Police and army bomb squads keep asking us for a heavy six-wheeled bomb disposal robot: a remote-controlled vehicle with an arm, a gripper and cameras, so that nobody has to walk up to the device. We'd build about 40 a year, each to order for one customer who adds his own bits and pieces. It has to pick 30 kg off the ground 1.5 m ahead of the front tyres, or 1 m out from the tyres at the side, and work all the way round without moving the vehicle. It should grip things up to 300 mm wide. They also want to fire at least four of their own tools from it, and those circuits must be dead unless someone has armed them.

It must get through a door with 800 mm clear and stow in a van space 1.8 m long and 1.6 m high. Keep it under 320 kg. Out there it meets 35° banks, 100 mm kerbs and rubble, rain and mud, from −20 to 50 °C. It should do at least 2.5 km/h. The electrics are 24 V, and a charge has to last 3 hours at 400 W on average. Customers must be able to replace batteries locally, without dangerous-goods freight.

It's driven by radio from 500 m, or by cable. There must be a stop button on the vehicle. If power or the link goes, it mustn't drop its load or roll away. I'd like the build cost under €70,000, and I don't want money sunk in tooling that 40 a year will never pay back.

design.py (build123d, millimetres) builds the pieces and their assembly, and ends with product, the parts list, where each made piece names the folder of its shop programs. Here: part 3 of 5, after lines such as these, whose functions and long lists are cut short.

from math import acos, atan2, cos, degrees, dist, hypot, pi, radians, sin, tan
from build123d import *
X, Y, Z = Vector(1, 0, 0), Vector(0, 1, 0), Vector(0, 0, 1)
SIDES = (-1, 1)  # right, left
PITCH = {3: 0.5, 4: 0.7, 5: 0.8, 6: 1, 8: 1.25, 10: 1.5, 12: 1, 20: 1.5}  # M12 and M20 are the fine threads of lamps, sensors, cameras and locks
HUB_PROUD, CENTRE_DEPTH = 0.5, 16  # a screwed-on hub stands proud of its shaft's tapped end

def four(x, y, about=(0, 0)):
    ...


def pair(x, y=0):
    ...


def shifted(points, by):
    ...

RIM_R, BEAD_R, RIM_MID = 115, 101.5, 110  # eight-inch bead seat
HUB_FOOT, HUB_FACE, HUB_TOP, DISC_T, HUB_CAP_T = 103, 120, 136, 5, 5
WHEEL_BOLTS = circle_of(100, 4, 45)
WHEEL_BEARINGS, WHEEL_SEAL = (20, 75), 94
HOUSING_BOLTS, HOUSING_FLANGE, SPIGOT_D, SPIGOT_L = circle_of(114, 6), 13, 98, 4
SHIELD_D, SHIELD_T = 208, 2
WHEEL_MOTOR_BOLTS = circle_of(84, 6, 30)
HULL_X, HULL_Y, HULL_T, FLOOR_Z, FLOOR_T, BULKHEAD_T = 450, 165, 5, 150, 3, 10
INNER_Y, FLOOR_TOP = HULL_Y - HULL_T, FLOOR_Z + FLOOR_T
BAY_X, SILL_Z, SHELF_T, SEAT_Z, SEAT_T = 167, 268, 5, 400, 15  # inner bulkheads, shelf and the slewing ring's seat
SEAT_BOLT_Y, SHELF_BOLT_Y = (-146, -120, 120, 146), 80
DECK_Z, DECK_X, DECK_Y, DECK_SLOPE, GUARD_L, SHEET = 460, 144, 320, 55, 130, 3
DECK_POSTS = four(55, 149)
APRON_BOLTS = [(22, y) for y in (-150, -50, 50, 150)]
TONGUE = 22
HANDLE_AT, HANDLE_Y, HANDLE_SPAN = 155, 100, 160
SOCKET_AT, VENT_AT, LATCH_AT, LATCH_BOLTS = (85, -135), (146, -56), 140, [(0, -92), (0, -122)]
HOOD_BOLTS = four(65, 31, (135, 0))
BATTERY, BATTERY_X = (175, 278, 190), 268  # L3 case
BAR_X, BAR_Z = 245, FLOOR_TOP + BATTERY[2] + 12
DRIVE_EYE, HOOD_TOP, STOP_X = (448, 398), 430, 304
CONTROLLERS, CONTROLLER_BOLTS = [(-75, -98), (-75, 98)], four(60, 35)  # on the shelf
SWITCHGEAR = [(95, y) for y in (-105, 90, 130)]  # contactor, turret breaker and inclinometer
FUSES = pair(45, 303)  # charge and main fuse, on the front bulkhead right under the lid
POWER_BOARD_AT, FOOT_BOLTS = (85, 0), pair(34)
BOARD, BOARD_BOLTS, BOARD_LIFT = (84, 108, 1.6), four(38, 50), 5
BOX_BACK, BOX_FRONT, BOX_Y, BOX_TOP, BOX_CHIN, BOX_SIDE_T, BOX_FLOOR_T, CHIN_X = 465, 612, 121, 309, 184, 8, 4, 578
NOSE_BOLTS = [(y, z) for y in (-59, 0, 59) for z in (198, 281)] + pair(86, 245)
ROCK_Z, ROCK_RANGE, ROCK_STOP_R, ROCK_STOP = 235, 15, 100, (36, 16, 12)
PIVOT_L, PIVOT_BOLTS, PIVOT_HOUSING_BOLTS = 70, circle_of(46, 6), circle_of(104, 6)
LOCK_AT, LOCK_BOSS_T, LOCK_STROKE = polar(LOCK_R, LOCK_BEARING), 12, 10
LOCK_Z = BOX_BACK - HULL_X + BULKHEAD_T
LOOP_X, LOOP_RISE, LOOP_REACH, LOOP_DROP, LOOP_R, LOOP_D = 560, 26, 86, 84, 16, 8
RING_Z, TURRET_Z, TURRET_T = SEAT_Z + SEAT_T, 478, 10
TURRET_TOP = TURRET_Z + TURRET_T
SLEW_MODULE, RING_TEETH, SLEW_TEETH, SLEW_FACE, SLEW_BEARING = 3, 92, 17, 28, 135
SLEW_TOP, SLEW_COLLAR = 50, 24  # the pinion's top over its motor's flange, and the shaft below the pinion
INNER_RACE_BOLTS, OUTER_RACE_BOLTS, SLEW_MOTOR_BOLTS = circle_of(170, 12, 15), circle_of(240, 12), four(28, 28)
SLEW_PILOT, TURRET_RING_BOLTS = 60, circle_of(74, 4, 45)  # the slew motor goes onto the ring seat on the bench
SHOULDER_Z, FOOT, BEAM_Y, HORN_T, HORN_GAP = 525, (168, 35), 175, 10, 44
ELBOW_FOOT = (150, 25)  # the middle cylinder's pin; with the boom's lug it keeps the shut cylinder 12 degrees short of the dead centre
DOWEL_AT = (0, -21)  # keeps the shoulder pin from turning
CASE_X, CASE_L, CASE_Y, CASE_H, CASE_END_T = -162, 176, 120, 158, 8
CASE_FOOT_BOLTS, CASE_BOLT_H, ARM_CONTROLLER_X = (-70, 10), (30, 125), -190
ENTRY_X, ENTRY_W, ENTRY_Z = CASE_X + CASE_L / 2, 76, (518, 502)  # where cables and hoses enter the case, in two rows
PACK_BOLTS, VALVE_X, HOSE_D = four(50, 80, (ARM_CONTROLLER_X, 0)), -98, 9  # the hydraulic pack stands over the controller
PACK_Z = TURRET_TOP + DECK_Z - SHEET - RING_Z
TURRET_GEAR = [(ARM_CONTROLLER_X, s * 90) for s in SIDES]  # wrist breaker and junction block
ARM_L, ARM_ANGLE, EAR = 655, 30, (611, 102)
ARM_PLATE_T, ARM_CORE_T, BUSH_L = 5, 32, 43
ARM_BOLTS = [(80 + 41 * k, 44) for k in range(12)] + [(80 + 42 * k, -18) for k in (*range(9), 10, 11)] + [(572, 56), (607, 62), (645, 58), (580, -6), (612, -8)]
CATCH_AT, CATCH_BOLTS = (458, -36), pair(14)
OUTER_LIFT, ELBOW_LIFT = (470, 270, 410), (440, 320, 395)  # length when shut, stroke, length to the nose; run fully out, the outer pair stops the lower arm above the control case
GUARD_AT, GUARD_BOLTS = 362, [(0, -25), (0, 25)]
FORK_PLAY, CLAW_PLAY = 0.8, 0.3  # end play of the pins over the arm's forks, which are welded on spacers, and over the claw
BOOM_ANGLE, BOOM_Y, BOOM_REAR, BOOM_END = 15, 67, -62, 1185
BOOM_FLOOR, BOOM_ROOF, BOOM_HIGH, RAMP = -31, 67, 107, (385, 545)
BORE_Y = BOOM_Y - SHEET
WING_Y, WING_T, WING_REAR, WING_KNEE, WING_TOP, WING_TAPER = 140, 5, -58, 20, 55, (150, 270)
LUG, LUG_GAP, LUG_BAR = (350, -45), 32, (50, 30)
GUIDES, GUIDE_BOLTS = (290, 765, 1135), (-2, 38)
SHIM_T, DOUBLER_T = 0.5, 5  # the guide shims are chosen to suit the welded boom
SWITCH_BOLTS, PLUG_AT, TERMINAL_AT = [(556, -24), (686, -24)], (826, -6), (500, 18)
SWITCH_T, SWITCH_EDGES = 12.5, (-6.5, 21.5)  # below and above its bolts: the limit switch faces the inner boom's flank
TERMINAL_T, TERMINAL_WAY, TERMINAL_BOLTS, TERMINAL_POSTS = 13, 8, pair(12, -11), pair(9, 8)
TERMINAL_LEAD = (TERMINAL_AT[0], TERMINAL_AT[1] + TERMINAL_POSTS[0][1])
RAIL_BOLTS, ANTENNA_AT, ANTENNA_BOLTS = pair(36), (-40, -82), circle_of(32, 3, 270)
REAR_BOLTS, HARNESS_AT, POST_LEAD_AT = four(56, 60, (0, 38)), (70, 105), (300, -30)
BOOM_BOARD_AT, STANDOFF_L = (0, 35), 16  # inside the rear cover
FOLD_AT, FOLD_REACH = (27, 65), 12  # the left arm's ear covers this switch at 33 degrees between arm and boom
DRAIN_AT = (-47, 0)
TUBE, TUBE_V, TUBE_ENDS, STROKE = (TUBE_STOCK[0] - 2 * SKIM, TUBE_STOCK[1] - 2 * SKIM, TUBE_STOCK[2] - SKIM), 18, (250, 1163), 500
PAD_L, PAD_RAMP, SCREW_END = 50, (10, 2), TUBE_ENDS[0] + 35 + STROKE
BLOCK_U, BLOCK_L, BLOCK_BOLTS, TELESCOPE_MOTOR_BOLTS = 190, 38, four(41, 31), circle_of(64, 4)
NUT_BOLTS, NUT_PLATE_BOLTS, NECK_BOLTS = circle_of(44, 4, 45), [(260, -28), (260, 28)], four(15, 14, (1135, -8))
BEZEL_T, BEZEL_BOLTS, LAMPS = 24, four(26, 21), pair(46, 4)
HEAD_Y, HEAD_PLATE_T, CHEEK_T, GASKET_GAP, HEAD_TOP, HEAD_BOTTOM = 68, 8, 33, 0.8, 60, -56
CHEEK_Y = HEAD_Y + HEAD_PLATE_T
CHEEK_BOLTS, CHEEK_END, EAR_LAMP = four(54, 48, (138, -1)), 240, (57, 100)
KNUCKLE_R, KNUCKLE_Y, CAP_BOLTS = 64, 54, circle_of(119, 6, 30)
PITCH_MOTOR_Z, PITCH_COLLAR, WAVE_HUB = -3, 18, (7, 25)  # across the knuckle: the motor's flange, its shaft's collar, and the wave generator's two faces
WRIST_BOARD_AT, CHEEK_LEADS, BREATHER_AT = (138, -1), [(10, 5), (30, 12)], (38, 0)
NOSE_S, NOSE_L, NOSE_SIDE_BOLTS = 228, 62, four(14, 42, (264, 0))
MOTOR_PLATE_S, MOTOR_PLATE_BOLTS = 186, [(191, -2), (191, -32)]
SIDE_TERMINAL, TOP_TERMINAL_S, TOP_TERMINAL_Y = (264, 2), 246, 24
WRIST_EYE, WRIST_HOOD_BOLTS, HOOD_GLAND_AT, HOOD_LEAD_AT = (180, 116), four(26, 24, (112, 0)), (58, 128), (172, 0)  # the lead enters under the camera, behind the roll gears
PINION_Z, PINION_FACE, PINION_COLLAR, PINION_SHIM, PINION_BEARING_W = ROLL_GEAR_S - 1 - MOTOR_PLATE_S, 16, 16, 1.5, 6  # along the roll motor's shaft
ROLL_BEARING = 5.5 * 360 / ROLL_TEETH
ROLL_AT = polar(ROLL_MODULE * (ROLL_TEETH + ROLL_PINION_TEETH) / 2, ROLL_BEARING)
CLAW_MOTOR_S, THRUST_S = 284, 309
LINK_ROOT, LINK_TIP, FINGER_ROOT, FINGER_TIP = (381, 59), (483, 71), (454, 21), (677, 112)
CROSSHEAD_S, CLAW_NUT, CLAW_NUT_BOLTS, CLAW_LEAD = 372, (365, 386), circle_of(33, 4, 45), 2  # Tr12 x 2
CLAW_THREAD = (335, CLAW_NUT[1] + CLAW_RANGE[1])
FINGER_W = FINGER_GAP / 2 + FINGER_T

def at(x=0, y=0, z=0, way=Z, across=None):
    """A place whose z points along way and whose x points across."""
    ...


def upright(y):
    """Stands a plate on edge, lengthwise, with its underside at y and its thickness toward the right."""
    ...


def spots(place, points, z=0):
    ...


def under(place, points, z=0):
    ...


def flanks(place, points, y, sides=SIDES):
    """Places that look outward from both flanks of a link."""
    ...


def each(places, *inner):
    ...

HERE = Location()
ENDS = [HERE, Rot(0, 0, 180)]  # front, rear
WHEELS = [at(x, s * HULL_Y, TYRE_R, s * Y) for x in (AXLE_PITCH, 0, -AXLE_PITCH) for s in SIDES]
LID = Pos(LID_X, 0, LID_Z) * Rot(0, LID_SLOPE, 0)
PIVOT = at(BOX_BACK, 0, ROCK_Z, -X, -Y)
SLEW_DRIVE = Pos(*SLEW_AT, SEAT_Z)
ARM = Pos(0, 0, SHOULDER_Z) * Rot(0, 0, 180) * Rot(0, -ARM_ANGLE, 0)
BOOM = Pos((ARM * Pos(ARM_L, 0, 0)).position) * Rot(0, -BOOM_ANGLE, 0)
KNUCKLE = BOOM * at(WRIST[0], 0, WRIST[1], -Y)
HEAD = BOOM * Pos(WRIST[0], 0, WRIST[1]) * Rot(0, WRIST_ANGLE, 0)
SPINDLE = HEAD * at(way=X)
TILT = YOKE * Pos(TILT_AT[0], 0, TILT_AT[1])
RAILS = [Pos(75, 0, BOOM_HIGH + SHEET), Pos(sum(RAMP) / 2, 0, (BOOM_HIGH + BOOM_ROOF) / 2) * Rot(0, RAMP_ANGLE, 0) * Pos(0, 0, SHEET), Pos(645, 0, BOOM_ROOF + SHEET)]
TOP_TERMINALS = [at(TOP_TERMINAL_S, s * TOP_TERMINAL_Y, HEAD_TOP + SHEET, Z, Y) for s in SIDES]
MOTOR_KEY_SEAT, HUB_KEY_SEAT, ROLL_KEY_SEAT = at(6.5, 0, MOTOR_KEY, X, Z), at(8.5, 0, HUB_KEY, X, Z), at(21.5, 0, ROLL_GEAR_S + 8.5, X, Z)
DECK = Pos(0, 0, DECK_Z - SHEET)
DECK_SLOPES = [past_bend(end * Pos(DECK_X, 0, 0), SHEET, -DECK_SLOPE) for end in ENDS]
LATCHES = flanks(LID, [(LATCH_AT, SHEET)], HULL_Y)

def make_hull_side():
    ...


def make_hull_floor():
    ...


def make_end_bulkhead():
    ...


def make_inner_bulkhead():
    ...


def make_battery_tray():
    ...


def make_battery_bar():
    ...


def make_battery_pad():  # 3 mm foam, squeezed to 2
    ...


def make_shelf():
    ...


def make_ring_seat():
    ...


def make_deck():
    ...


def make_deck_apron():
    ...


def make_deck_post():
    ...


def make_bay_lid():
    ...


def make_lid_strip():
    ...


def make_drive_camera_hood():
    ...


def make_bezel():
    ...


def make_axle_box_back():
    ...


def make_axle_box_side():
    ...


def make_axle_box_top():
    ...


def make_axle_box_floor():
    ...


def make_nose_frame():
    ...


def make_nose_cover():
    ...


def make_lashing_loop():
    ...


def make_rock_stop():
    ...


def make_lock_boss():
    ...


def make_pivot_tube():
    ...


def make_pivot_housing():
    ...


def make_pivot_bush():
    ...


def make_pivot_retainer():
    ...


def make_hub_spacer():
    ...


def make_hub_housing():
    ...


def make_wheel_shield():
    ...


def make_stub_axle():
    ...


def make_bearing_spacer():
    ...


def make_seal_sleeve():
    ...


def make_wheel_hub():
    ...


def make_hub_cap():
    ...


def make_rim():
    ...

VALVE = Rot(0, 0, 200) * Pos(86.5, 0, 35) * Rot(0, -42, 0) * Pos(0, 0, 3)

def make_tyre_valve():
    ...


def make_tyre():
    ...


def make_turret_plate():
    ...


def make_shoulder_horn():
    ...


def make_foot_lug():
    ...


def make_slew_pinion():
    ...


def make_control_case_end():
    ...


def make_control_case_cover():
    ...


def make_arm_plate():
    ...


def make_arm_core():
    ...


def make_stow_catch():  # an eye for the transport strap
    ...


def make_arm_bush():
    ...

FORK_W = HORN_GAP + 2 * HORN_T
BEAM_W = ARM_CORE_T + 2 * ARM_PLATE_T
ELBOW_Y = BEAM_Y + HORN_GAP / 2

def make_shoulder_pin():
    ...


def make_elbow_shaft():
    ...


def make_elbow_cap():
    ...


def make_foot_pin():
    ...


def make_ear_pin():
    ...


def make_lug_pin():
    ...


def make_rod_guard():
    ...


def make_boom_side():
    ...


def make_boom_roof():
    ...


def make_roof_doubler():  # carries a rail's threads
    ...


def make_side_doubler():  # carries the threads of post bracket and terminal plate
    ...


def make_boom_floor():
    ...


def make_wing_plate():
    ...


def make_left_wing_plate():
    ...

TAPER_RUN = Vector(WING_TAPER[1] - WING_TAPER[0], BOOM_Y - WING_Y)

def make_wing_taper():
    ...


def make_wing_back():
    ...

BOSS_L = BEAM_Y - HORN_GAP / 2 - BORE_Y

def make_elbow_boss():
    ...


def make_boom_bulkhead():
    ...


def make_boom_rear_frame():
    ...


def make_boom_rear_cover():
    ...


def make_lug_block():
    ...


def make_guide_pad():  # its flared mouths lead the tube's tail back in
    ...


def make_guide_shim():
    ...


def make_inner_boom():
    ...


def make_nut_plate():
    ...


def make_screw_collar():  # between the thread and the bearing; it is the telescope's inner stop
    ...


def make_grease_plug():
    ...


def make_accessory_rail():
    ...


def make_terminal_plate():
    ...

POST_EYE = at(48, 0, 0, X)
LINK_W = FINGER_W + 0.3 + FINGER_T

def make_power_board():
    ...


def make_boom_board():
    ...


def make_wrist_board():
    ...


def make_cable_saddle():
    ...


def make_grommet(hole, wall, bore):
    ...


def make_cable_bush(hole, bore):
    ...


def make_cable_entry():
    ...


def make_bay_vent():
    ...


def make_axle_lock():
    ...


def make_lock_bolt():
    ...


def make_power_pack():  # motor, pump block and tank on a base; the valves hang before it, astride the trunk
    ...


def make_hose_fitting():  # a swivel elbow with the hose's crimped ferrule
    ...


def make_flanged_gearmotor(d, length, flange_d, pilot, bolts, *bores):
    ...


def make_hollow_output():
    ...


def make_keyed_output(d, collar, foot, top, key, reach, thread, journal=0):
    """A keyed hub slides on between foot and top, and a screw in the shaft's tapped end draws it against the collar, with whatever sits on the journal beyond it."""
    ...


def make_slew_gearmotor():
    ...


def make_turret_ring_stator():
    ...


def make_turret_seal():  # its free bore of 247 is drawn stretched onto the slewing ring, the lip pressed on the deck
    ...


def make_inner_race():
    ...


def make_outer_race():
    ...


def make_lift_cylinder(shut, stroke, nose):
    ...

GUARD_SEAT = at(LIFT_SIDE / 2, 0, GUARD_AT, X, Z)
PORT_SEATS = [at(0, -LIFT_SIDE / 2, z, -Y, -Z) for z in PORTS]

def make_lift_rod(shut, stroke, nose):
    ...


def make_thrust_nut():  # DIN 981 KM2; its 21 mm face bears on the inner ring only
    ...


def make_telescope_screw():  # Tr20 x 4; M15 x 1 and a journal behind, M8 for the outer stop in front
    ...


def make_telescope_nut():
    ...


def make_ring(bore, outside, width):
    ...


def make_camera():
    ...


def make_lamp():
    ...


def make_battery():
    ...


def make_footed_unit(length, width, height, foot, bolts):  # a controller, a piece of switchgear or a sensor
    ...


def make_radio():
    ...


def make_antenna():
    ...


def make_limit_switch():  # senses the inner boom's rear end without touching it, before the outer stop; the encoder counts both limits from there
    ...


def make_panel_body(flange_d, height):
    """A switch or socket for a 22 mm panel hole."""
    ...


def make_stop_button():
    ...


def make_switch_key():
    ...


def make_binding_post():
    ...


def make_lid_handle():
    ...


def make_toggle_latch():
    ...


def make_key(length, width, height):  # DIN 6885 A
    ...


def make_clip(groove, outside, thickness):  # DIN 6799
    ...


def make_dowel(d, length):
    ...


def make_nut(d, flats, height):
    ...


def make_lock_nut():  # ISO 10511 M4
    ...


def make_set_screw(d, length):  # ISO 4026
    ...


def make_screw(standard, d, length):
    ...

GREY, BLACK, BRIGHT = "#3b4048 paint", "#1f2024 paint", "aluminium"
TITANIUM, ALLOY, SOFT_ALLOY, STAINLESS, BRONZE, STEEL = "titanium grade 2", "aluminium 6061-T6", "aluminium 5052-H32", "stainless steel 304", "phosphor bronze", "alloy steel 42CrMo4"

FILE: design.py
MADE = {name: {"folder": name.lower().replace(" ", "_"), "material": material, "finish": finish} for material, finish, names in [
    (TITANIUM, GREY, ["Hull side", "Hull floor", "End bulkhead", "Inner bulkhead", "Battery tray", "Deck", "Axle box back", "Axle box side", "Axle box top", "Axle box floor", "Nose frame",
                      "Lashing loop", "Rock stop", "Lock boss", "Roof doubler", "Side doubler", "Turret plate", "Shoulder horn", "Foot lug", "Arm plate", "Boom side", "Boom roof", "Boom floor", "Wing plate", "Wing taper", "Wing back", "Elbow boss",
                      "Left wing plate", "Boom bulkhead", "Boom rear frame", "Lug block"]),
    (SOFT_ALLOY, GREY, ["Bay lid", "Boom rear cover", "Head roof", "Head floor"]),
    (SOFT_ALLOY, BLACK, ["Deck apron", "Nose cover", "Control case cover", "Wheel shield"]),
    (SOFT_ALLOY, "#6d7076 paint", ["Rod guard"]),
    (SOFT_ALLOY, BRIGHT, ["Shelf"]),
    (ALLOY, GREY, ["Arm core", "Post bracket", "Camera post", "Pan base", "Claw body", "Wrist knuckle"]),
    (ALLOY, BLACK, ["Hub housing", "Hub spacer", "Pivot housing", "Control case end", "Accessory rail", "Camera yoke"]),
    (ALLOY, "#2b2c33 paint", ["Head plate", "Right cheek", "Left cheek", "Wrist nose", "Knuckle cap"]),
    (ALLOY, BRIGHT, ["Battery bar", "Ring seat", "Deck post", "Bezel", "Hub cap", "Elbow cap", "Inner boom", "Nut plate", "Thrust block", "Pan lid", "Roll motor plate", "Spindle spacer"]),
    (STAINLESS, "stainless steel", ["Pivot retainer", "Stow catch", "Guide shim"]),
    ("stainless steel 303", "stainless steel", ["Pivot tube", "Bearing spacer", "Seal sleeve", "Shoulder pin", "Elbow shaft", "Claw screw", "Finger spacer", "Screw collar"]),
    (STEEL, "zinc steel", ["Stub axle", "Foot pin", "Ear pin", "Lug pin"]),
    (STEEL, "blackened steel", ["Slew pinion", "Roll gear", "Roll pinion"]),
    (BRONZE, "bronze", ["Pivot bush", "Arm bush", "Link pin", "Crosshead pin", "Claw nut"]),
    ("aluminium 7075-T6", BRIGHT, ["Wheel hub", "Trunnion", "Cable trunnion", "Roll spindle", "Crosshead"]),
    (TITANIUM, "steel", ["Finger plate", "Claw link"]),
    ("brass C360", "brass", ["Grease plug"]),
    ("acetal (POM)", "black plastic", ["Guide pad", "Terminal plate"]),
    ("PA12", "#2b2c33 plastic", ["Drive camera hood", "Wrist camera hood", "Post camera hood", "Yoke cover"]),
    ("foam", "black foam", ["Battery pad", "Lid strip"]),
    ("rubber EPDM", "black rubber", ["Cheek gasket"]),
    ("FR4", "green plastic", ["Power board", "Boom board", "Wrist board"]),
] for name in names}
MADE["Pack post"] = dict(MADE["Deck post"])
MADE["Claw screw"]["threads"] = [{"male": True, "d": 12, "pitch": CLAW_LEAD, "from": [0, 0, CLAW_THREAD[1]], "to": [0, 0, CLAW_THREAD[0]]}]
MADE["Claw nut"]["threads"] = [{"male": False, "d": 12, "pitch": CLAW_LEAD, "from": [0, 0, CLAW_NUT[0]], "to": [0, 0, CLAW_NUT[1]]}]


if __name__ == "__main__":
    pieces, placed, bodies = dict(MADE), {}, {"hull": []}

    def fit(name, shape, body, places):
        """Copies of a piece; body is one name, or a list that shares them out evenly."""
        owners = [body] if isinstance(body, str) else body
        placed[name] = places
        for k in range(len(places)):
            bodies.setdefault(owners[k * len(owners) // len(places)], []).append(f"{name}-{k + 1}")
        return [Part(Compound(shape.solids()).wrapped.Located(place.wrapped)) for place in places]

    def buy(name, shape, body, places, sold_as, finish="steel", grams=None, **more):
        pieces[name] = {"bought": sold_as, "finish": finish, **({"grams": grams} if grams else {}), **more}
        return fit(name, shape, body, places)

    def screws(name, standard, d, length, body, places, finish="stainless steel"):
        return buy(name, make_screw(standard, d, length), body, places, f"{standard} {'' if standard == FORMING else 'M'}{d}x{length}", finish)

    def threads(places, d, depth, male=False, pitch=None):
        return [{"male": male, "d": d, "pitch": pitch or PITCH[d], "from": list(p.position), "to": list((p * Pos(0, 0, -depth)).position)} for p in places]

    def up(z):
        return Pos(0, 0, z)

    def way_of(place, local=Z):
        return (place * Pos(local)).position - place.position

    def strut(a, b):
        way = (b - a).normalized()
        return at(*a, way, Y.cross(way))

    CAP, BUTTON, SUNK, FORMING = "ISO4762", "ISO7380", "ISO10642", "TAPPING"
    FLIP = Rot(180, 0, 0)
    AXLES, CARRIERS, BOLTS = ["front axle", "rear axle"], ["front axle", "hull", "rear axle"], ["front bolt", "rear bolt"]
    HUBS = [f"{axle} {side} wheel" for axle in ("front", "middle", "rear") for side in ("right", "left")]
    LIFTS = ["right", "left", "elbow"]
    CYLINDERS, RODS = [f"{n} cylinder" for n in LIFTS], [f"{n} rod" for n in LIFTS]
    FINGERS, LINKS, VIEWERS = ["right finger", "left finger"], ["right link", "left link"], ["hull", "hull", "head", "camera"]

    lids, pivots, end_wheels = each(ENDS, LID), each(ENDS, PIVOT), WHEELS[:2] + WHEELS[4:]
    latches = each(ENDS, *LATCHES)
    hull_stops = each(ENDS, *[Rot(0, 0, s * ROCK_RANGE) * Pos(ROCK_STOP_R, s * ROCK_STOP[1], BOX_BACK - HULL_X - ROCK_STOP[2]) for s in SIDES])
    shelf, shoulder, case = up(SILL_Z + SHELF_T), up(SHOULDER_Z), Pos(CASE_X, 0, TURRET_TOP)
    locks, fuses, vent = each(pivots, Pos(*LOCK_AT, LOCK_Z)), under(at(HULL_X - BULKHEAD_T, way=X), FUSES), Pos(*VENT_AT, SHEET)
    switchgear = fuses + spots(shelf, SWITCHGEAR) + spots(HERE, TURRET_GEAR, TURRET_TOP)
    controllers = spots(shelf, CONTROLLERS) + [Pos(ARM_CONTROLLER_X, 0, TURRET_TOP) * Rot(0, 0, 90)]
    switch_seats, sockets = each(ENDS, Pos(STOP_X, 0, HOOD_TOP)), each(lids, Pos(*SOCKET_AT, SHEET))
    slew_shaft = SLEW_DRIVE * Rot(0, 0, SLEW_BEARING + 180)
    feet = [Vector(x, y, SHOULDER_Z + z) for (x, z), y in ((FOOT, -BEAM_Y), (FOOT, BEAM_Y), (ELBOW_FOOT, 0))]
    eyes = [(ARM * Pos(EAR[0], y, EAR[1])).position for y in (BEAM_Y, -BEAM_Y)] + [(BOOM * Pos(LUG[0], 0, LUG[1])).position]
    lifts, lengths = [strut(a, b) for a, b in zip(feet, eyes)], [(b - a).length for a, b in zip(feet, eyes)]
    barrels = [lifts[0] * Rot(0, 0, 180), *lifts[1:]]  # the outer cylinders' ports face inward
    foot_pins = flanks(shoulder, [FOOT], BEAM_Y + FORK_W / 2) + flanks(shoulder, [ELBOW_FOOT], FORK_W / 2, [-1])
    ear_pins, lug_pin = flanks(ARM, [EAR], BEAM_Y + BEAM_W / 2, (1, -1)), flanks(BOOM, [LUG], BOOM_Y, [-1])
    shoulder_pins, elbow_caps = flanks(shoulder, [(0, 0)], BEAM_Y + FORK_W / 2), flanks(BOOM, [(0, 0)], ELBOW_Y)
    beams, BEAMS = [ARM * Pos(0, y, 0) for y in (BEAM_Y, -BEAM_Y)], ["lower arm", "left lower arm"]
    catches, saddles = flanks(ARM, [CATCH_AT], BEAM_Y + BEAM_W / 2, (1, -1)), [flanks(beam, [CATCH_AT], BEAM_W / 2)[k] for k, beam in enumerate(beams)]
    tube, screw_line, stern = BOOM * up(TUBE_V), BOOM * at(0, 0, TUBE_V, X), BOOM * at(BOOM_REAR, 0, 0, -X, -Y)
    guide_seats = [BOOM * at(u, s * BORE_Y, TUBE_V, -s * Y) for u in GUIDES for s in SIDES]
    boom_board, fold_switch = stern * Pos(*BOOM_BOARD_AT, SHEET - STANDOFF_L) * Rot(0, 180, 0), flanks(BOOM, [FOLD_AT], WING_Y, [1])
    pitch_drive, wave_seat = KNUCKLE * up(PITCH_MOTOR_Z), [z - PITCH_MOTOR_Z for z in WAVE_HUB]
    caps = [KNUCKLE * up(KNUCKLE_Y), KNUCKLE * FLIP * up(KNUCKLE_Y)]
    trunnions, wrist_boards = flanks(HEAD, [(0, 0)], CHEEK_Y), flanks(HEAD, [WRIST_BOARD_AT], CHEEK_Y)
    board_feet = [q for b in [shelf * Pos(*POWER_BOARD_AT), *wrist_boards] for q in spots(b, BOARD_BOLTS)]
    terminals = flanks(BOOM, [TERMINAL_AT], BOOM_Y) + flanks(HEAD, [SIDE_TERMINAL], CHEEK_Y) + each([HEAD], *TOP_TERMINALS)
    posts = each(terminals, *spots(HERE, TERMINAL_POSTS))
    cheek_y = CHEEK_Y + GASKET_GAP

    roll_drive = SPINDLE * Pos(*ROLL_AT, MOTOR_PLATE_S)
    pinion_top, pinion_journal = PINION_Z + PINION_FACE, PINION_SHIM + PINION_BEARING_W
    roll_shaft, pinion_bearing = roll_drive * Rot(0, 0, ROLL_BEARING + 180), roll_drive * up(pinion_top + PINION_SHIM)
    jaws = [HEAD * FLIP, HEAD]
    link = Pos(*LINK_ROOT) * Rot(0, 0, degrees(atan2(LINK_TIP[1] - LINK_ROOT[1], LINK_TIP[0] - LINK_ROOT[0])))
    link_pins, crosshead_pins = each(jaws, *spots(HERE, [LINK_ROOT, LINK_TIP], LINK_W)), each(jaws, Pos(*FINGER_ROOT, FINGER_W))
    bezels = each(ENDS, at(DRIVE_EYE[0], 0, DRIVE_EYE[1], X)) + [HEAD * at(WRIST_EYE[0], 0, WRIST_EYE[1], X), TILT * POST_EYE]
    big_bearings = each(caps, up(-4)) + [SPINDLE * up(NOSE_S), SPINDLE * up(NOSE_S + NOSE_L - 12)]
    thrust_bearings = [screw_line * up(BLOCK_U + 16), SPINDLE * up(THRUST_S)]

    WHEEL_MOTOR = "brushless gear motor 24 V 350 W 72 N m, planetary stages 100:1 with hollow output, encoder and spring brake"
    SLEW_MOTOR = "brushless worm gear motor 24 V 180 W, self-locking 220:1, with absolute encoder"
    SLEW_RING = "sealed four-point slewing ring bearing 140 x 282 x 63, outer gear module 3, 92 teeth"
    LIFT = "double-acting hydraulic cylinder, bore 50, rod 22, stroke {}, 100 bar, with stroke transducer"
    PACK = "hydraulic power pack, brushless 24 V 500 W, 3 l/min at 70 bar, relief 90 bar, closed 0.6 l bladder tank, two proportional valves with their driver, load-holding valves and pressure transducers"
    LOCK = "solenoid locking bolt 24 V 20 W, spring-applied, bolt 12, stroke 10, nose M20 x 1.5, with position sensor"
    TELESCOPE_MOTOR = "brushless gear motor 24 V 150 W, planetary stages 12:1, with encoder and spring brake"
    LIMIT_SWITCH = "inductive limit switch bar 24 V, range 5 mm on all metals, 14 mm face at its upper edge"
    LEAD_SCREW = "lead screw Tr20 x 4 with bronze flange nut, ends machined"
    STRAIN_WAVE = "strain wave reducer component set, size 32, 160:1"
    PITCH_MOTOR = "flat gear motor 24 V 70 W 2.1 N m with suppression, planetary stages 7:1, multi-turn absolute encoder and spring brake"
    ROLL_MOTOR = "DC gear motor 24 V 60 W 15 N m with suppression, planetary stages 113:1, multi-turn absolute encoder and spring brake"
    CLAW_MOTOR = "DC gear motor 24 V 100 W with suppression, planetary stages 51:1, with multi-turn absolute encoder"
    PAN_SERVO, TILT_SERVO = "sealed pan servo 12 V 6 N m with encoder and a slip ring, 8 ways of 2 A, in its hollow shaft", "sealed tilt servo 12 V 6 N m with through shaft and encoder"
    SLIP_RING, STOP, ISOLATOR = "through-bore slip ring, 6 ways of 10 A", "emergency stop button 22 mm, two break contacts 24 V 6 A, IP67", "key switch 22 mm, off, on and armed, 24 V 10 A, IP67"
    TURRET_RING = "flanged slip ring, 2 ways of 60 A and 12 of 5 A"
    THIN, THRUST = "sealed ball bearing 6910, 50 x 72 x 12", "double-row angular contact ball bearing 3202, 15 x 35 x 16"

    assembly = Compound(children=[
        *fit("Hull floor", make_hull_floor(), "hull", [up(FLOOR_Z)]),  # Hull floor
        *fit("Hull side", make_hull_side(), "hull", each(ENDS, upright(-INNER_Y))),  # Hull side
        *fit("End bulkhead", make_end_bulkhead(), "hull", each(ENDS, at(HULL_X - BULKHEAD_T, way=X))),  # End bulkhead
        *fit("Inner bulkhead", make_inner_bulkhead(), "hull", each(ENDS, at(BAY_X - BULKHEAD_T / 2, way=X))),  # Inner bulkhead
        *fit("Battery tray", make_battery_tray(), "hull", each(ENDS, Pos(BATTERY_X, 0, FLOOR_TOP))),  # Battery tray
        *buy("Battery", make_battery(), "hull", each(ENDS, Pos(BATTERY_X, 0, FLOOR_TOP)), "sealed lead-acid battery 12 V 70 Ah with handle", "#55585c plastic", 20800),  # Battery
        *fit("Battery bar", make_battery_bar(), "hull", each(ENDS, Pos(BAR_X, 0, BAR_Z))),  # Battery bar
        *fit("Battery pad", make_battery_pad(), "hull", each(ENDS, Pos(BAR_X, 0, BAR_Z - 13))),  # Battery pad
        *screws("Battery bar screw", BUTTON, 6, 16, "hull", each(ENDS, *flanks(HERE, [(BAR_X, BAR_Z)], HULL_Y))),  # Battery bar screw
        *fit("Shelf", make_shelf(), "hull", [up(SILL_Z)]),  # Shelf
        *screws("Shelf screw", BUTTON, 5, 12, "hull", spots(shelf, four(BAY_X, SHELF_BOLT_Y))),  # Shelf screw
        *buy("Motor controller", make_footed_unit(108, 90, 38, 132, CONTROLLER_BOLTS), ["hull", "hull", "turret"], controllers, "sealed four-channel brushless controller 24 V, 4 x 50 A, with brake outputs and RS-485", BRIGHT, 650),  # Motor controller
        *buy("Charge fuse", make_footed_unit(54, 30, 28, 80, FOOT_BOLTS), "hull", switchgear[:1], "fuse 32 V 20 A in a covered holder", "black plastic", 90),  # Charge fuse
        *buy("Main fuse", make_footed_unit(54, 30, 28, 80, FOOT_BOLTS), "hull", switchgear[1:2], "slow fuse 32 V 200 A in a covered holder", "black plastic", 110),  # Main fuse
        *buy("Contactor", make_footed_unit(54, 50, 62, 80, FOOT_BOLTS), "hull", switchgear[2:3], "contactor 24 V 300 A", "black plastic", 430),  # Contactor
        *buy("Turret breaker", make_footed_unit(54, 30, 28, 80, FOOT_BOLTS), "hull", switchgear[3:4], "self-resetting circuit breaker 32 V 60 A", "black plastic", 90),  # Turret breaker
        *buy("Inclinometer", make_footed_unit(54, 30, 20, 80, FOOT_BOLTS), "hull", switchgear[4:5], "two-axis inclinometer 24 V with RS-485 and its terminator", BRIGHT, 80),  # Inclinometer
        *buy("Wrist breaker", make_footed_unit(54, 30, 28, 80, FOOT_BOLTS), "turret", switchgear[5:6], "self-resetting circuit breaker 32 V 20 A", "black plastic", 60),  # Wrist breaker
        *buy("Junction block", make_footed_unit(54, 30, 34, 80, FOOT_BOLTS), "turret", switchgear[6:], "covered terminal block, 12 ways of 20 A", "black plastic", 70),  # Junction block
        *screws("Controller screw", BUTTON, 4, 10, ["hull", "hull", "turret"], each(controllers, *spots(HERE, CONTROLLER_BOLTS, 4))),  # Controller screw
        *screws("Switchgear screw", BUTTON, 4, 10, 5 * ["hull"] + 2 * ["turret"], each(switchgear, *spots(HERE, FOOT_BOLTS, 4))),  # Switchgear screw
        *fit("Power board", make_power_board(), "hull", [shelf * Pos(*POWER_BOARD_AT, BOARD_LIFT)]),  # Power board
        *fit("Wrist board", make_wrist_board(), "head", each(wrist_boards, up(BOARD_LIFT))),  # Wrist board
        *buy("Board spacer", make_ring(3.2, 6, BOARD_LIFT), ["hull", "head", "head"], board_feet, "nylon spacer 3.2 x 6 x 5", "white plastic", 0.1, material="PA6"),  # Board spacer
        *screws("Board screw", BUTTON, 3, 12, ["hull", "head", "head"], each(board_feet, up(BOARD_LIFT + BOARD[2]))),  # Board screw
        *fit("Ring seat", make_ring_seat(), "hull", [up(SEAT_Z)]),  # Ring seat
        *screws("Ring seat screw", SUNK, 6, 25, "hull", [Pos(s * BAY_X, y, RING_Z) for s in SIDES for y in SEAT_BOLT_Y]),  # Ring seat screw
        *fit("Deck post", make_deck_post(), "hull", spots(HERE, DECK_POSTS, RING_Z)),  # Deck post
        *fit("Deck", make_deck(), "hull", [DECK]),  # Deck
        *screws("Deck screw", BUTTON, 6, 55, "hull", spots(HERE, DECK_POSTS, DECK_Z)),  # Deck screw
        *fit("Deck apron", make_deck_apron(), "hull", [DECK * DECK_SLOPES[0] * up(SHEET)]),  # Deck apron
        *screws("Apron screw", BUTTON, 4, 12, "hull", spots(DECK * DECK_SLOPES[0], APRON_BOLTS, 2 * SHEET), "blackened steel"),  # Apron screw
        *buy("Apron nut", make_lock_nut(), "hull", under(DECK * DECK_SLOPES[0], APRON_BOLTS), "ISO10511 M4", "stainless steel"),  # Apron nut
        *fit("Bay lid", make_bay_lid(), "hull", lids),  # Bay lid
        *fit("Lid strip", make_lid_strip(), "hull", each(lids, Pos(5 - TONGUE, 0, SHEET))),  # Lid strip
        *buy("Lid handle", make_lid_handle(), "hull", each(lids, *[Pos(HANDLE_AT, s * HANDLE_Y, SHEET) for s in SIDES]), "bow handle 160, aluminium, M6", BLACK, 170, threads=threads(under(HERE, pair(HANDLE_SPAN / 2)), 6, 12)),  # Lid handle
        *screws("Handle screw", BUTTON, 6, 12, "hull", each(lids, *under(HERE, four(HANDLE_SPAN / 2, HANDLE_Y, (HANDLE_AT, 0))))),  # Handle screw
        *buy("Toggle latch", make_toggle_latch(), "hull", latches, "over-centre toggle latch, stainless", "stainless steel", 140),  # Toggle latch
        *screws("Latch screw", BUTTON, 4, 8, "hull", each(latches, *spots(HERE, LATCH_BOLTS, 3))),  # Latch screw
        *fit("Drive camera hood", make_drive_camera_hood(), "hull", ENDS),  # Drive camera hood
        *screws("Hood screw", FORMING, 4.2, 16, ["hull", "hull", "head"], each(lids, *under(HERE, HOOD_BOLTS)) + under(HEAD, WRIST_HOOD_BOLTS, HEAD_TOP)),  # Hood screw
        *buy("Emergency stop body", make_panel_body(58, 6), "hull", switch_seats[:1], STOP, "#d9b310 plastic", 45, threads=threads([HERE], 22, 26, True, 1.5)),  # Emergency stop body
        *buy("Emergency stop button", make_stop_button(), "hull", [switch_seats[0] * up(6)], STOP, "#b3202a plastic", 15),  # Emergency stop button
        *buy("Main switch", make_panel_body(32, 12), "hull", switch_seats[1:], ISOLATOR, "black plastic", 45, threads=threads([HERE], 22, 26, True, 1.5)),  # Main switch
        *buy("Main switch key", make_switch_key(), "hull", [switch_seats[1] * up(12)], ISOLATOR, "black plastic", 10),  # Main switch key
        *buy("Lid socket", make_panel_body(30, 34), "hull", sockets, "capped panel socket for charger and tether, 24 V 20 A, IP67", "black plastic", 50, threads=threads([HERE], 22, 26, True, 1.5)),  # Lid socket
        *buy("Panel nut", make_ring(22, 30, 6), "hull", each(switch_seats, up(-4) * FLIP) + each(sockets, up(-SHEET) * FLIP), "panel ring nut M22 x 1.5", "black plastic", 3, threads=threads([up(6)], 22, 6, pitch=1.5)),  # Panel nut
        *buy("Bay vent", make_bay_vent(), "hull", each(lids, vent), "screw-in breather vent M12 x 1, IP67", BRIGHT, 12, threads=threads([HERE], 12, 11, True)),  # Bay vent
        *buy("Thin nut", make_nut(12, 18, 6), ["hull", "hull", "boom"], each(lids, vent * up(-SHEET) * FLIP) + fold_switch, "ISO4035 M12x1", "stainless steel"),  # Thin nut
        *fit("Bezel", make_bezel(), VIEWERS, bezels),  # Bezel
        *screws("Bezel screw", FORMING, 4.2, 38, VIEWERS, each(bezels, *spots(HERE, BEZEL_BOLTS, BEZEL_T))),  # Bezel screw
        *buy("Camera", make_camera(), VIEWERS, each(bezels, up(BEZEL_T - 6)), "sealed colour camera 12 V 2 W, barrel M20 x 1.5", "#15171c plastic", 60, threads=threads([HERE], 20, 32, True)),  # Camera
        *buy("Camera nut", make_ring(20, 26, 5), VIEWERS, each(bezels, FLIP), "ring nut M20 x 1.5", "brass", 8, threads=threads([up(5)], 20, 5)),  # Camera nut
        *buy("Lamp", make_lamp(), VIEWERS + ["head"], each(bezels, *spots(HERE, LAMPS, BEZEL_T - 6)) + [HEAD * at(EAR_LAMP[0], s * (cheek_y + CHEEK_T / 2), EAR_LAMP[1], X) for s in SIDES], "sealed LED lamp 12 V 1 W, barrel M12 x 1", "chrome", 20, threads=threads([HERE], 12, 20, True)),  # Lamp

        *fit("Axle box back", make_axle_box_back(), AXLES, each(ENDS, at(BOX_BACK, way=X))),  # Axle box back
        *fit("Axle box side", make_axle_box_side(), AXLES, each(ENDS, upright(BOX_SIDE_T - BOX_Y), upright(BOX_Y))),  # Axle box side
        *fit("Axle box top", make_axle_box_top(), AXLES, each(ENDS, up(BOX_TOP - FLOOR_T))),  # Axle box top
        *fit("Axle box floor", make_axle_box_floor(), AXLES, each(ENDS, up(FLOOR_Z))),  # Axle box floor
        *fit("Nose frame", make_nose_frame(), AXLES, each(ENDS, at(BOX_FRONT, way=X))),  # Nose frame
        *fit("Lashing loop", make_lashing_loop(), AXLES, each(ENDS, *[Pos(LOOP_X, s * (BOX_Y - 6), BOX_TOP) for s in SIDES])),  # Lashing loop
        *fit("Nose cover", make_nose_cover(), AXLES, each(ENDS, at(BOX_FRONT + HULL_T, way=X))),  # Nose cover
        *screws("Nose cover screw", BUTTON, 5, 8, AXLES, each(ENDS, *spots(at(BOX_FRONT + HULL_T, way=X), NOSE_BOLTS, SHEET))),  # Nose cover screw
        *fit("Pivot tube", make_pivot_tube(), AXLES, pivots),  # Pivot tube
        *screws("Pivot tube screw", CAP, 8, 25, AXLES, each(pivots, *under(HERE, PIVOT_BOLTS, -BULKHEAD_T))),  # Pivot tube screw
        *fit("Rock stop", make_rock_stop(), AXLES + 4 * ["hull"], each(pivots, *spots(HERE, pair(ROCK_STOP_R))) + each(pivots, *hull_stops)),  # Rock stop
        *fit("Lock boss", make_lock_boss(), "hull", each(locks, up(-BULKHEAD_T) * FLIP)),  # Lock boss
        *buy("Axle lock", make_axle_lock(), "hull", locks, LOCK, "zinc steel", 340, threads=threads([up(-BULKHEAD_T)], 20, LOCK_BOSS_T, True)),  # Axle lock
        *buy("Axle lock bolt", make_lock_bolt(), BOLTS, locks, LOCK, grams=50),  # Axle lock bolt
        *fit("Pivot housing", make_pivot_housing(), "hull", pivots),  # Pivot housing
        *screws("Pivot housing screw", CAP, 6, 20, "hull", each(pivots, *spots(HERE, PIVOT_HOUSING_BOLTS, 15 + BULKHEAD_T))),  # Pivot housing screw
        *fit("Pivot bush", make_pivot_bush(), "hull", each(pivots, up(5) * FLIP, up(PIVOT_L - 5))),  # Pivot bush
        *fit("Pivot retainer", make_pivot_retainer(), AXLES, each(pivots, up(PIVOT_L))),  # Pivot retainer
        *buy("Pivot grommet", make_cable_bush(24, 19), AXLES, each(pivots, up(PIVOT_L)), "push-in grommet 24", "black rubber", 3, material="rubber EPDM"),  # Pivot grommet
        *screws("Retainer screw", CAP, 6, 20, AXLES, each(pivots, *spots(HERE, PIVOT_BOLTS, PIVOT_L + 8))),  # Retainer screw

        *fit("Hub spacer", make_hub_spacer(), AXLES, end_wheels),  # Hub spacer
        *fit("Hub housing", make_hub_housing(), CARRIERS, WHEELS),  # Hub housing
        *fit("Wheel shield", make_wheel_shield(), CARRIERS, each(WHEELS, up(HOUSING_FLANGE))),  # Wheel shield
        *screws("Long housing screw", CAP, 5, 65, AXLES, each(end_wheels, *spots(HERE, HOUSING_BOLTS, HOUSING_FLANGE + SHIELD_T))),  # Long housing screw
        *screws("Housing screw", CAP, 5, 20, "hull", each(WHEELS[2:4], *spots(HERE, HOUSING_BOLTS, HOUSING_FLANGE + SHIELD_T))),  # Housing screw
        *buy("Wheel motor", make_flanged_gearmotor(75, 156, 96, (51.92, 3), WHEEL_MOTOR_BOLTS, (32.1, 43)), CARRIERS, each(WHEELS, up(-SPIGOT_L)), WHEEL_MOTOR, BLACK, 3900),  # Wheel motor
        *buy("Wheel motor output", make_hollow_output(), HUBS, each(WHEELS, up(-SPIGOT_L)), WHEEL_MOTOR, grams=160),  # Wheel motor output
        *screws("Wheel motor screw", CAP, 5, 16, CARRIERS, each(WHEELS, *under(HERE, WHEEL_MOTOR_BOLTS, -SPIGOT_L - 6))),  # Wheel motor screw
        *buy("Wheel bearing outer", make_ring(34.2, 52, 15), CARRIERS, each(WHEELS, *map(up, WHEEL_BEARINGS)), "BEARING 6205"),  # Wheel bearing outer
        *buy("Wheel bearing inner", make_ring(25, 33.6, 15), HUBS, each(WHEELS, *map(up, WHEEL_BEARINGS)), "BEARING 6205"),  # Wheel bearing inner
        *buy("Wheel seal", make_ring(32, 52, 7), CARRIERS, each(WHEELS, up(WHEEL_SEAL)), "shaft lip seal 32 x 52 x 7", "black rubber", 15, material="rubber NBR"),  # Wheel seal
        *fit("Stub axle", make_stub_axle(), HUBS, WHEELS),  # Stub axle
        *fit("Bearing spacer", make_bearing_spacer(), HUBS, each(WHEELS, up(WHEEL_BEARINGS[0] + 15))),  # Bearing spacer
        *fit("Seal sleeve", make_seal_sleeve(), HUBS, each(WHEELS, up(WHEEL_BEARINGS[1] + 15))),  # Seal sleeve
        *buy("Motor key", make_key(36, 6, 6), HUBS, each(WHEELS, MOTOR_KEY_SEAT), "parallel key DIN 6885 A 6 x 6 x 36", grams=10),  # Motor key
        *buy("Hub key", make_key(28, 8, 7), HUBS, each(WHEELS, HUB_KEY_SEAT), "parallel key DIN 6885 A 8 x 7 x 28", grams=12),  # Hub key
        *fit("Wheel hub", make_wheel_hub(), HUBS, WHEELS),  # Wheel hub
        *fit("Hub cap", make_hub_cap(), HUBS, each(WHEELS, up(HUB_TOP))),  # Hub cap
        *screws("Hub screw", BUTTON, 10, 20, HUBS, each(WHEELS, up(HUB_TOP + HUB_CAP_T))),  # Hub screw
        *buy("Rim", make_rim(), HUBS, each(WHEELS, up(RIM_MID)), "polished aluminium rim 8 x 6, four holes on 100", "chrome", 1400, material=ALLOY),  # Rim
        *buy("Tyre", make_tyre(), HUBS, each(WHEELS, up(RIM_MID)), "tubeless knobbly tyre 17 x 7-8", "#252527 rubber", 3900, material="rubber"),  # Tyre
        *buy("Tyre valve", make_tyre_valve(), HUBS, each(WHEELS, up(RIM_MID) * VALVE), "snap-in tyre valve TR412", "black rubber", 8, material="rubber EPDM"),  # Tyre valve
        *screws("Wheel screw", BUTTON, 10, 20, HUBS, each(WHEELS, *spots(HERE, WHEEL_BOLTS, HUB_FACE + DISC_T))),  # Wheel screw

        *buy("Slew motor", make_slew_gearmotor(), "hull", [SLEW_DRIVE], SLEW_MOTOR, BLACK, 4200),  # Slew motor
        *buy("Slew motor output", make_keyed_output(18, SLEW_COLLAR, SLEW_TOP - SLEW_FACE, SLEW_TOP, 6, 11.5, 6), "slew pinion", [slew_shaft], SLEW_MOTOR, grams=180, threads=threads([up(SLEW_TOP - HUB_PROUD)], 6, CENTRE_DEPTH)),  # Slew motor output
        *screws("Slew motor screw", CAP, 6, 80, "hull", under(SLEW_DRIVE, SLEW_MOTOR_BOLTS, -68)),  # Slew motor screw
        *fit("Slew pinion", make_slew_pinion(), "slew pinion", [slew_shaft * up(SLEW_TOP - SLEW_FACE)]),  # Slew pinion
        *buy("Pinion washer", make_ring(6.6, 22, 2), "slew pinion", [slew_shaft * up(SLEW_TOP)], "large washer ISO 7094 for M6", "zinc steel", 5),  # Pinion washer
        *screws("Pinion screw", BUTTON, 6, 16, "slew pinion", [slew_shaft * up(SLEW_TOP + 2)]),  # Pinion screw
        *buy("Slewing ring inner", make_inner_race(), "hull", [up(RING_Z)], SLEW_RING, "blackened steel", 7000),  # Slewing ring inner
        *buy("Slewing ring outer", make_outer_race(), "turret", [up(RING_Z)], SLEW_RING, "blackened steel", 9000, threads=threads(spots(HERE, OUTER_RACE_BOLTS, TURRET_Z - RING_Z), 8, 18)),  # Slewing ring outer
        *screws("Inner race screw", CAP, 8, 65, "hull", spots(HERE, INNER_RACE_BOLTS, RING_Z + 50)),  # Inner race screw
        *buy("Turret slip ring stator", make_turret_ring_stator(), "hull", [up(RING_Z)], TURRET_RING, BRIGHT, 380),  # Turret slip ring stator
        *buy("Turret slip ring rotor", make_dowel(30, TURRET_TOP - RING_Z - 13), "turret", [up(RING_Z + 15)], TURRET_RING, "black plastic", 110),  # Turret slip ring rotor
        *screws("Turret slip ring screw", BUTTON, 4, 12, "hull", spots(HERE, TURRET_RING_BOLTS, RING_Z + 4)),  # Turret slip ring screw
        *buy("Turret seal", make_turret_seal(), "turret", [up(DECK_Z)], "V-ring lip seal for a shaft of 266", "black rubber", 70, material="rubber EPDM"),  # Turret seal
        *fit("Turret plate", make_turret_plate(), "turret", [up(TURRET_Z)]),  # Turret plate
        *screws("Turret screw", CAP, 8, 25, "turret", spots(HERE, OUTER_RACE_BOLTS, TURRET_TOP), "blackened steel"),  # Turret screw
        *fit("Shoulder horn", make_shoulder_horn(), "turret", [shoulder * upright(s * BEAM_Y + y) for s in SIDES for y in (-HORN_GAP / 2, FORK_W / 2)]),  # Shoulder horn
        *fit("Foot lug", make_foot_lug(), "turret", [shoulder * upright(y) for y in (-HORN_GAP / 2, FORK_W / 2)]),  # Foot lug
        *fit("Control case end", make_control_case_end(), "turret", [case * upright(y) for y in (CASE_END_T - CASE_Y, CASE_Y)]),  # Control case end
        *screws("Case foot screw", SUNK, 4, 20, "turret", under(case, [(x, s * (CASE_Y - CASE_END_T / 2)) for s in SIDES for x in CASE_FOOT_BOLTS], -TURRET_T)),  # Case foot screw
        *buy("Turret grommet", make_grommet(80, TURRET_T, 29), "turret", [up(TURRET_Z)], "membrane grommet 80 for a tube of 30", "black rubber", 45, material="rubber EPDM"),  # Turret grommet
        *buy("Entry grommet", make_cable_entry(), "turret", [at(ENTRY_X, 0, TURRET_TOP, X)], "split cable entry grommet, twelve ways", "black rubber", 55, material="rubber EPDM"),  # Entry grommet
        *fit("Pack post", make_deck_post(), "turret", spots(HERE, PACK_BOLTS, TURRET_TOP)),  # Pack post
        *buy("Power pack", make_power_pack(), "turret", [Pos(ARM_CONTROLLER_X, 0, PACK_Z)], PACK, BRIGHT, 6800),  # Power pack
        *screws("Pack screw", BUTTON, 6, 55, "turret", spots(HERE, PACK_BOLTS, PACK_Z + 5)),  # Pack screw
        *fit("Control case cover", make_control_case_cover(), "turret", [case * up(CASE_H)]),  # Control case cover
        *screws("Case cover screw", BUTTON, 4, 10, "turret", [case * at(s * (CASE_L / 2 + 2), y, h, s * X) for s in SIDES for y, _ in pair(CASE_Y - CASE_END_T / 2) for h in CASE_BOLT_H]),  # Case cover screw

        *fit("Arm core", make_arm_core(), BEAMS, each(beams, upright(ARM_CORE_T / 2))),  # Arm core
        *fit("Arm plate", make_arm_plate(), BEAMS, each(beams, upright(-ARM_CORE_T / 2), upright(BEAM_W / 2))),  # Arm plate
        *screws("Arm screw", BUTTON, 5, 12, BEAMS, each(beams, *flanks(HERE, ARM_BOLTS, BEAM_W / 2))),  # Arm screw
        *fit("Arm bush", make_arm_bush(), BEAMS, each(beams, at(way=Y), at(ARM_L, way=Y))),  # Arm bush
        *fit("Stow catch", make_stow_catch(), BEAMS, catches),  # Stow catch
        *screws("Catch screw", BUTTON, 4, 10, BEAMS, each(catches, *spots(HERE, CATCH_BOLTS, 5))),  # Catch screw
        *buy("Cable saddle", make_cable_saddle(), BEAMS, saddles, "cable saddle for 10 mm", "black plastic", 4),  # Cable saddle
        *screws("Saddle screw", BUTTON, 4, 8, BEAMS, each(saddles, *spots(HERE, CATCH_BOLTS, 3))),  # Saddle screw
        *buy("Shoulder dowel", make_dowel(6, 18), "turret", each(shoulder_pins, Pos(*DOWEL_AT, -HORN_T)), "ISO2338 6x18"),  # Shoulder dowel
        *fit("Shoulder pin", make_shoulder_pin(), "turret", shoulder_pins),  # Shoulder pin
        *buy("Shoulder washer", make_ring(11, 34, 3), "turret", each(shoulder_pins, FLIP * up(FORK_W + 0.2)), "large washer ISO 7094 for M10", "stainless steel", 19),  # Shoulder washer
        *screws("Shoulder screw", BUTTON, 10, 16, "turret", each(shoulder_pins, FLIP * up(FORK_W + 3.2))),  # Shoulder screw
        *fit("Elbow shaft", make_elbow_shaft(), "boom", [BOOM * at(way=Y)]),  # Elbow shaft
        *buy("Elbow set screw", make_set_screw(6, 8), "boom", each(flanks(BOOM, [(0, 0)], BORE_Y), at(0, 24.95 / 2 + 8, BOSS_L - 6.5, Y)), "ISO4026 M6x8", "stainless steel"),  # Elbow set screw
        *fit("Elbow cap", make_elbow_cap(), "boom", elbow_caps),  # Elbow cap
        *screws("Elbow screw", BUTTON, 10, 20, "boom", each(elbow_caps, up(5))),  # Elbow screw
        *buy("Lift actuator", make_lift_cylinder(*OUTER_LIFT), CYLINDERS[:2], barrels[:2], LIFT.format(OUTER_LIFT[1]), BRIGHT, 3100, threads=threads(PORT_SEATS, 10, 8.5, pitch=1)),  # Lift actuator
        *buy("Lift actuator rod", make_lift_rod(*OUTER_LIFT), RODS[:2], [p * up(lengths[0]) for p in lifts[:2]], LIFT.format(OUTER_LIFT[1]), "chrome", 1500),  # Lift actuator rod
        *buy("Elbow actuator", make_lift_cylinder(*ELBOW_LIFT), CYLINDERS[2], lifts[2:], LIFT.format(ELBOW_LIFT[1]), BRIGHT, 3100, threads=threads(PORT_SEATS, 10, 8.5, pitch=1) + threads(spots(GUARD_SEAT, GUARD_BOLTS), 4, 10)),  # Elbow actuator
        *buy("Elbow actuator rod", make_lift_rod(*ELBOW_LIFT), RODS[2], [lifts[2] * up(lengths[2])], LIFT.format(ELBOW_LIFT[1]), "chrome", 1500),  # Elbow actuator rod
        *buy("Hose fitting", make_hose_fitting(), CYLINDERS, each(barrels, *PORT_SEATS), "swivel elbow M10 x 1 with ferrule for a 3/16 inch line, 200 bar", "stainless steel", 45, threads=threads([HERE], 10, 7, True, 1)),  # Hose fitting
        *fit("Rod guard", make_rod_guard(), CYLINDERS[2], [lifts[2] * GUARD_SEAT]),  # Rod guard
        *screws("Guard screw", BUTTON, 4, 10, CYLINDERS[2], spots(lifts[2] * GUARD_SEAT, GUARD_BOLTS, 2)),  # Guard screw
        *fit("Foot pin", make_foot_pin(), "turret", foot_pins),  # Foot pin
        *fit("Ear pin", make_ear_pin(), BEAMS, ear_pins),  # Ear pin
        *fit("Lug pin", make_lug_pin(), "boom", lug_pin),  # Lug pin
        *buy("Pin clip", make_clip(12, 23, 1.3), 3 * ["turret"] + BEAMS + ["boom"], each(each(foot_pins, up(-FORK_W - FORK_PLAY)) + each(ear_pins, up(-BEAM_W - FORK_PLAY)) + each(lug_pin, up(-2 * BOOM_Y - FORK_PLAY)), up(-1.32)), "DIN6799 12"),  # Pin clip

        *fit("Boom floor", make_boom_floor(), "boom", [BOOM * up(BOOM_FLOOR - SHEET)]),  # Boom floor
        *fit("Boom side", make_boom_side(), "boom", [BOOM * upright(y) for y in (-BORE_Y, BOOM_Y)]),  # Boom side
        *fit("Boom roof", make_boom_roof(), "boom", [BOOM * up(BOOM_HIGH)]),  # Boom roof
        *fit("Roof doubler", make_roof_doubler(), "boom", each(each([BOOM], *RAILS), up(-SHEET) * FLIP)),  # Roof doubler
        *fit("Side doubler", make_side_doubler(), "boom", [BOOM * upright(y) for y in (DOUBLER_T - BORE_Y, BORE_Y)]),  # Side doubler
        *fit("Boom bulkhead", make_boom_bulkhead(), "boom", [BOOM * at(BLOCK_U - 8, way=X)]),  # Boom bulkhead
        *fit("Boom rear frame", make_boom_rear_frame(), "boom", [BOOM * at(BOOM_REAR, way=X)]),  # Boom rear frame

        *fit("Wing plate", make_wing_plate(), "boom", [BOOM * upright(WING_T - WING_Y)]),  # Wing plate
        *fit("Left wing plate", make_left_wing_plate(), "boom", [BOOM * upright(WING_Y)]),  # Left wing plate
        *screws("Drain screw", BUTTON, 5, 6, "boom", flanks(BOOM, [DRAIN_AT], WING_Y)),  # Drain screw
        *buy("Fold sensor", make_dowel(12, 40), "boom", each(fold_switch, up(FOLD_REACH - 40)), "inductive proximity sensor 24 V, M12 x 1, range 4, normally closed", "stainless steel", 25, threads=threads([up(40)], 12, 40, True)),  # Fold sensor
        *fit("Wing taper", make_wing_taper(), "boom", [BOOM * at(WING_TAPER[0], s * WING_Y, 0, (run := Vector(TAPER_RUN.X, s * TAPER_RUN.Y).normalized()).cross(Z), run) * up(-SHEET * (s < 0)) for s in SIDES]),  # Wing taper
        *fit("Wing back", make_wing_back(), "boom", [BOOM * at(WING_REAR, s * (WING_Y - WING_T + BOOM_Y) / 2, 0, X, Z) for s in SIDES]),  # Wing back
        *fit("Elbow boss", make_elbow_boss(), "boom", flanks(BOOM, [(0, 0)], BORE_Y)),  # Elbow boss
        *fit("Lug block", make_lug_block(), "boom", flanks(BOOM, [LUG], LUG_GAP / 2)),  # Lug block
        *buy("Grommet", make_grommet(26, SHEET, 10.2), "boom", [BOOM * Pos(HARNESS_AT[0], s * HARNESS_AT[1], BOOM_FLOOR - SHEET) for s in SIDES], "grommet 26 for a 10 mm cable", "black rubber", 4, material="rubber EPDM"),  # Grommet
        *buy("Small grommet", make_grommet(13, SHEET, 6.2), ["boom", "head"], [BOOM * Pos(*POST_LEAD_AT, BOOM_HIGH), HEAD * Pos(*HOOD_LEAD_AT, HEAD_TOP)], "grommet 13 for a 6 mm cable", "black rubber", 1, material="rubber EPDM"),  # Small grommet
        *buy("Terminal grommet", make_grommet(5, SHEET, 3.1), "boom", flanks(BOOM, [TERMINAL_LEAD], BORE_Y), "grommet 5 for a 3 mm cable and a 3 mm wall", "black rubber", 0.3, material="rubber EPDM"),  # Terminal grommet
        *fit("Boom rear cover", make_boom_rear_cover(), "boom", [stern]),  # Boom rear cover
        *buy("Standoff", make_ring(3, 4.2, STANDOFF_L), "boom", spots(boom_board, BOARD_BOLTS, -STANDOFF_L), f"STANDOFF M3x{STANDOFF_L}"),  # Standoff
        *fit("Boom board", make_boom_board(), "boom", [boom_board]),  # Boom board
        *screws("Boom board screw", BUTTON, 3, 10, "boom", spots(boom_board, BOARD_BOLTS, BOARD[2])),  # Boom board screw
        *screws("Rear cover screw", BUTTON, 4, 8, "boom", spots(stern, REAR_BOLTS, SHEET)),  # Rear cover screw
        *buy("Radio", make_radio(), "boom", [stern * Pos(0, 50, SHEET)], "sealed spread-spectrum data and video radio 12 V 8 W, outside antenna", BLACK, 320, threads=threads(under(HERE, pair(32)), 4, 9)),  # Radio
        *screws("Radio screw", BUTTON, 4, 10, "boom", under(stern, pair(32, 50))),  # Radio screw
        *buy("Antenna", make_antenna(), "boom", [BOOM * Pos(*ANTENNA_AT, BOOM_HIGH + SHEET)], "omnidirectional rod antenna with flange", "#26272a plastic", 220),  # Antenna
        *screws("Antenna screw", BUTTON, 4, 16, "boom", spots(BOOM, shifted(ANTENNA_BOLTS, ANTENNA_AT), BOOM_HIGH + SHEET + 5)),  # Antenna screw
        *buy("Antenna nut", make_lock_nut(), "boom", under(BOOM, shifted(ANTENNA_BOLTS, ANTENNA_AT), BOOM_HIGH), "ISO10511 M4", "stainless steel"),  # Antenna nut
        *fit("Accessory rail", make_accessory_rail(), "boom", each([BOOM], *RAILS)),  # Accessory rail
        *screws("Rail screw", BUTTON, 5, 16, "boom", each(each([BOOM], *RAILS), *spots(HERE, RAIL_BOLTS, 8))),  # Rail screw
        *fit("Grease plug", make_grease_plug(), "boom", flanks(BOOM, [PLUG_AT], BOOM_Y)),  # Grease plug
        *fit("Terminal plate", make_terminal_plate(), ["boom", "head", "head"], terminals),  # Terminal plate
        *buy("Binding post", make_binding_post(), ["boom", "head", "head"], each(posts, up(TERMINAL_T)), "insulated binding post M4", "#8e1f2c plastic", 8, threads=threads([HERE], 4, 10, True)),  # Binding post
        *buy("Ring lug", make_ring(4.3, 8, 0.8), ["boom", "head", "head"], each(posts, up(TERMINAL_WAY) * FLIP), "ring solder lug M4", "brass", 0.3),  # Ring lug
        *buy("Post nut", make_nut(4, 7, 3.2), ["boom", "head", "head"], each(posts, up(TERMINAL_WAY - 0.8) * FLIP), "ISO4032 M4", "brass"),  # Post nut
        *screws("Terminal screw", BUTTON, 4, 20, ["boom", "head"], each(terminals[:4], *spots(HERE, TERMINAL_BOLTS, TERMINAL_T))),  # Terminal screw
        *screws("Top terminal screw", BUTTON, 4, 25, "head", each(terminals[4:], *spots(HERE, TERMINAL_BOLTS, TERMINAL_T))),  # Top terminal screw
        *fit("Guide shim", make_guide_shim(), "boom", guide_seats),  # Guide shim
        *fit("Guide pad", make_guide_pad(), "boom", each(guide_seats, up(SHIM_T))),  # Guide pad
        *screws("Guide screw", BUTTON, 6, 16, "boom", [q for u in GUIDES for q in flanks(BOOM, [(u, v) for v in GUIDE_BOLTS], BOOM_Y)]),  # Guide screw
        *buy("Limit switch", make_limit_switch(), "boom", [BOOM * at((SWITCH_BOLTS[0][0] + SWITCH_BOLTS[1][0]) / 2, s * BORE_Y, SWITCH_BOLTS[0][1], -s * Y, s * X) for s in SIDES], LIMIT_SWITCH, "black plastic", 90, threads=threads(spots(HERE, pair(dist(*SWITCH_BOLTS) / 2), SWITCH_T), 6, SWITCH_T)),  # Limit switch
        *screws("Limit switch screw", BUTTON, 6, 12, "boom", flanks(BOOM, SWITCH_BOLTS, BOOM_Y)),  # Limit switch screw

        *fit("Inner boom", make_inner_boom(), "inner boom", [tube]),  # Inner boom
        *fit("Nut plate", make_nut_plate(), "inner boom", [screw_line * up(TUBE_ENDS[0])]),  # Nut plate
        *screws("Nut plate screw", BUTTON, 6, 16, "inner boom", spots(tube, NUT_PLATE_BOLTS, TUBE[1] / 2) + under(tube, NUT_PLATE_BOLTS, -TUBE[1] / 2)),  # Nut plate screw
        *buy("Telescope nut", make_telescope_nut(), "inner boom", [screw_line * up(TUBE_ENDS[0])], LEAD_SCREW, "bronze", 320),  # Telescope nut
        *screws("Nut screw", CAP, 5, 30, "inner boom", under(screw_line, NUT_BOLTS, TUBE_ENDS[0] - 10)),  # Nut screw
        *buy("Telescope screw", make_telescope_screw(), "telescope screw", [screw_line], LEAD_SCREW, grams=1200, threads=threads([up(BLOCK_U + 16)], 15, 14, True, 1) + threads([up(SCREW_END)], 8, 20)),  # Telescope screw
        *fit("Screw collar", make_screw_collar(), "telescope screw", [screw_line]),  # Screw collar
        *buy("Thrust nut", make_thrust_nut(), ["telescope screw", "claw screw"], [screw_line * up(BLOCK_U + 11), thrust_bearings[1] * up(21) * FLIP], "self-locking shaft nut KM2, M15 x 1", grams=10, threads=threads([up(5)], 15, 5, pitch=1)),  # Thrust nut
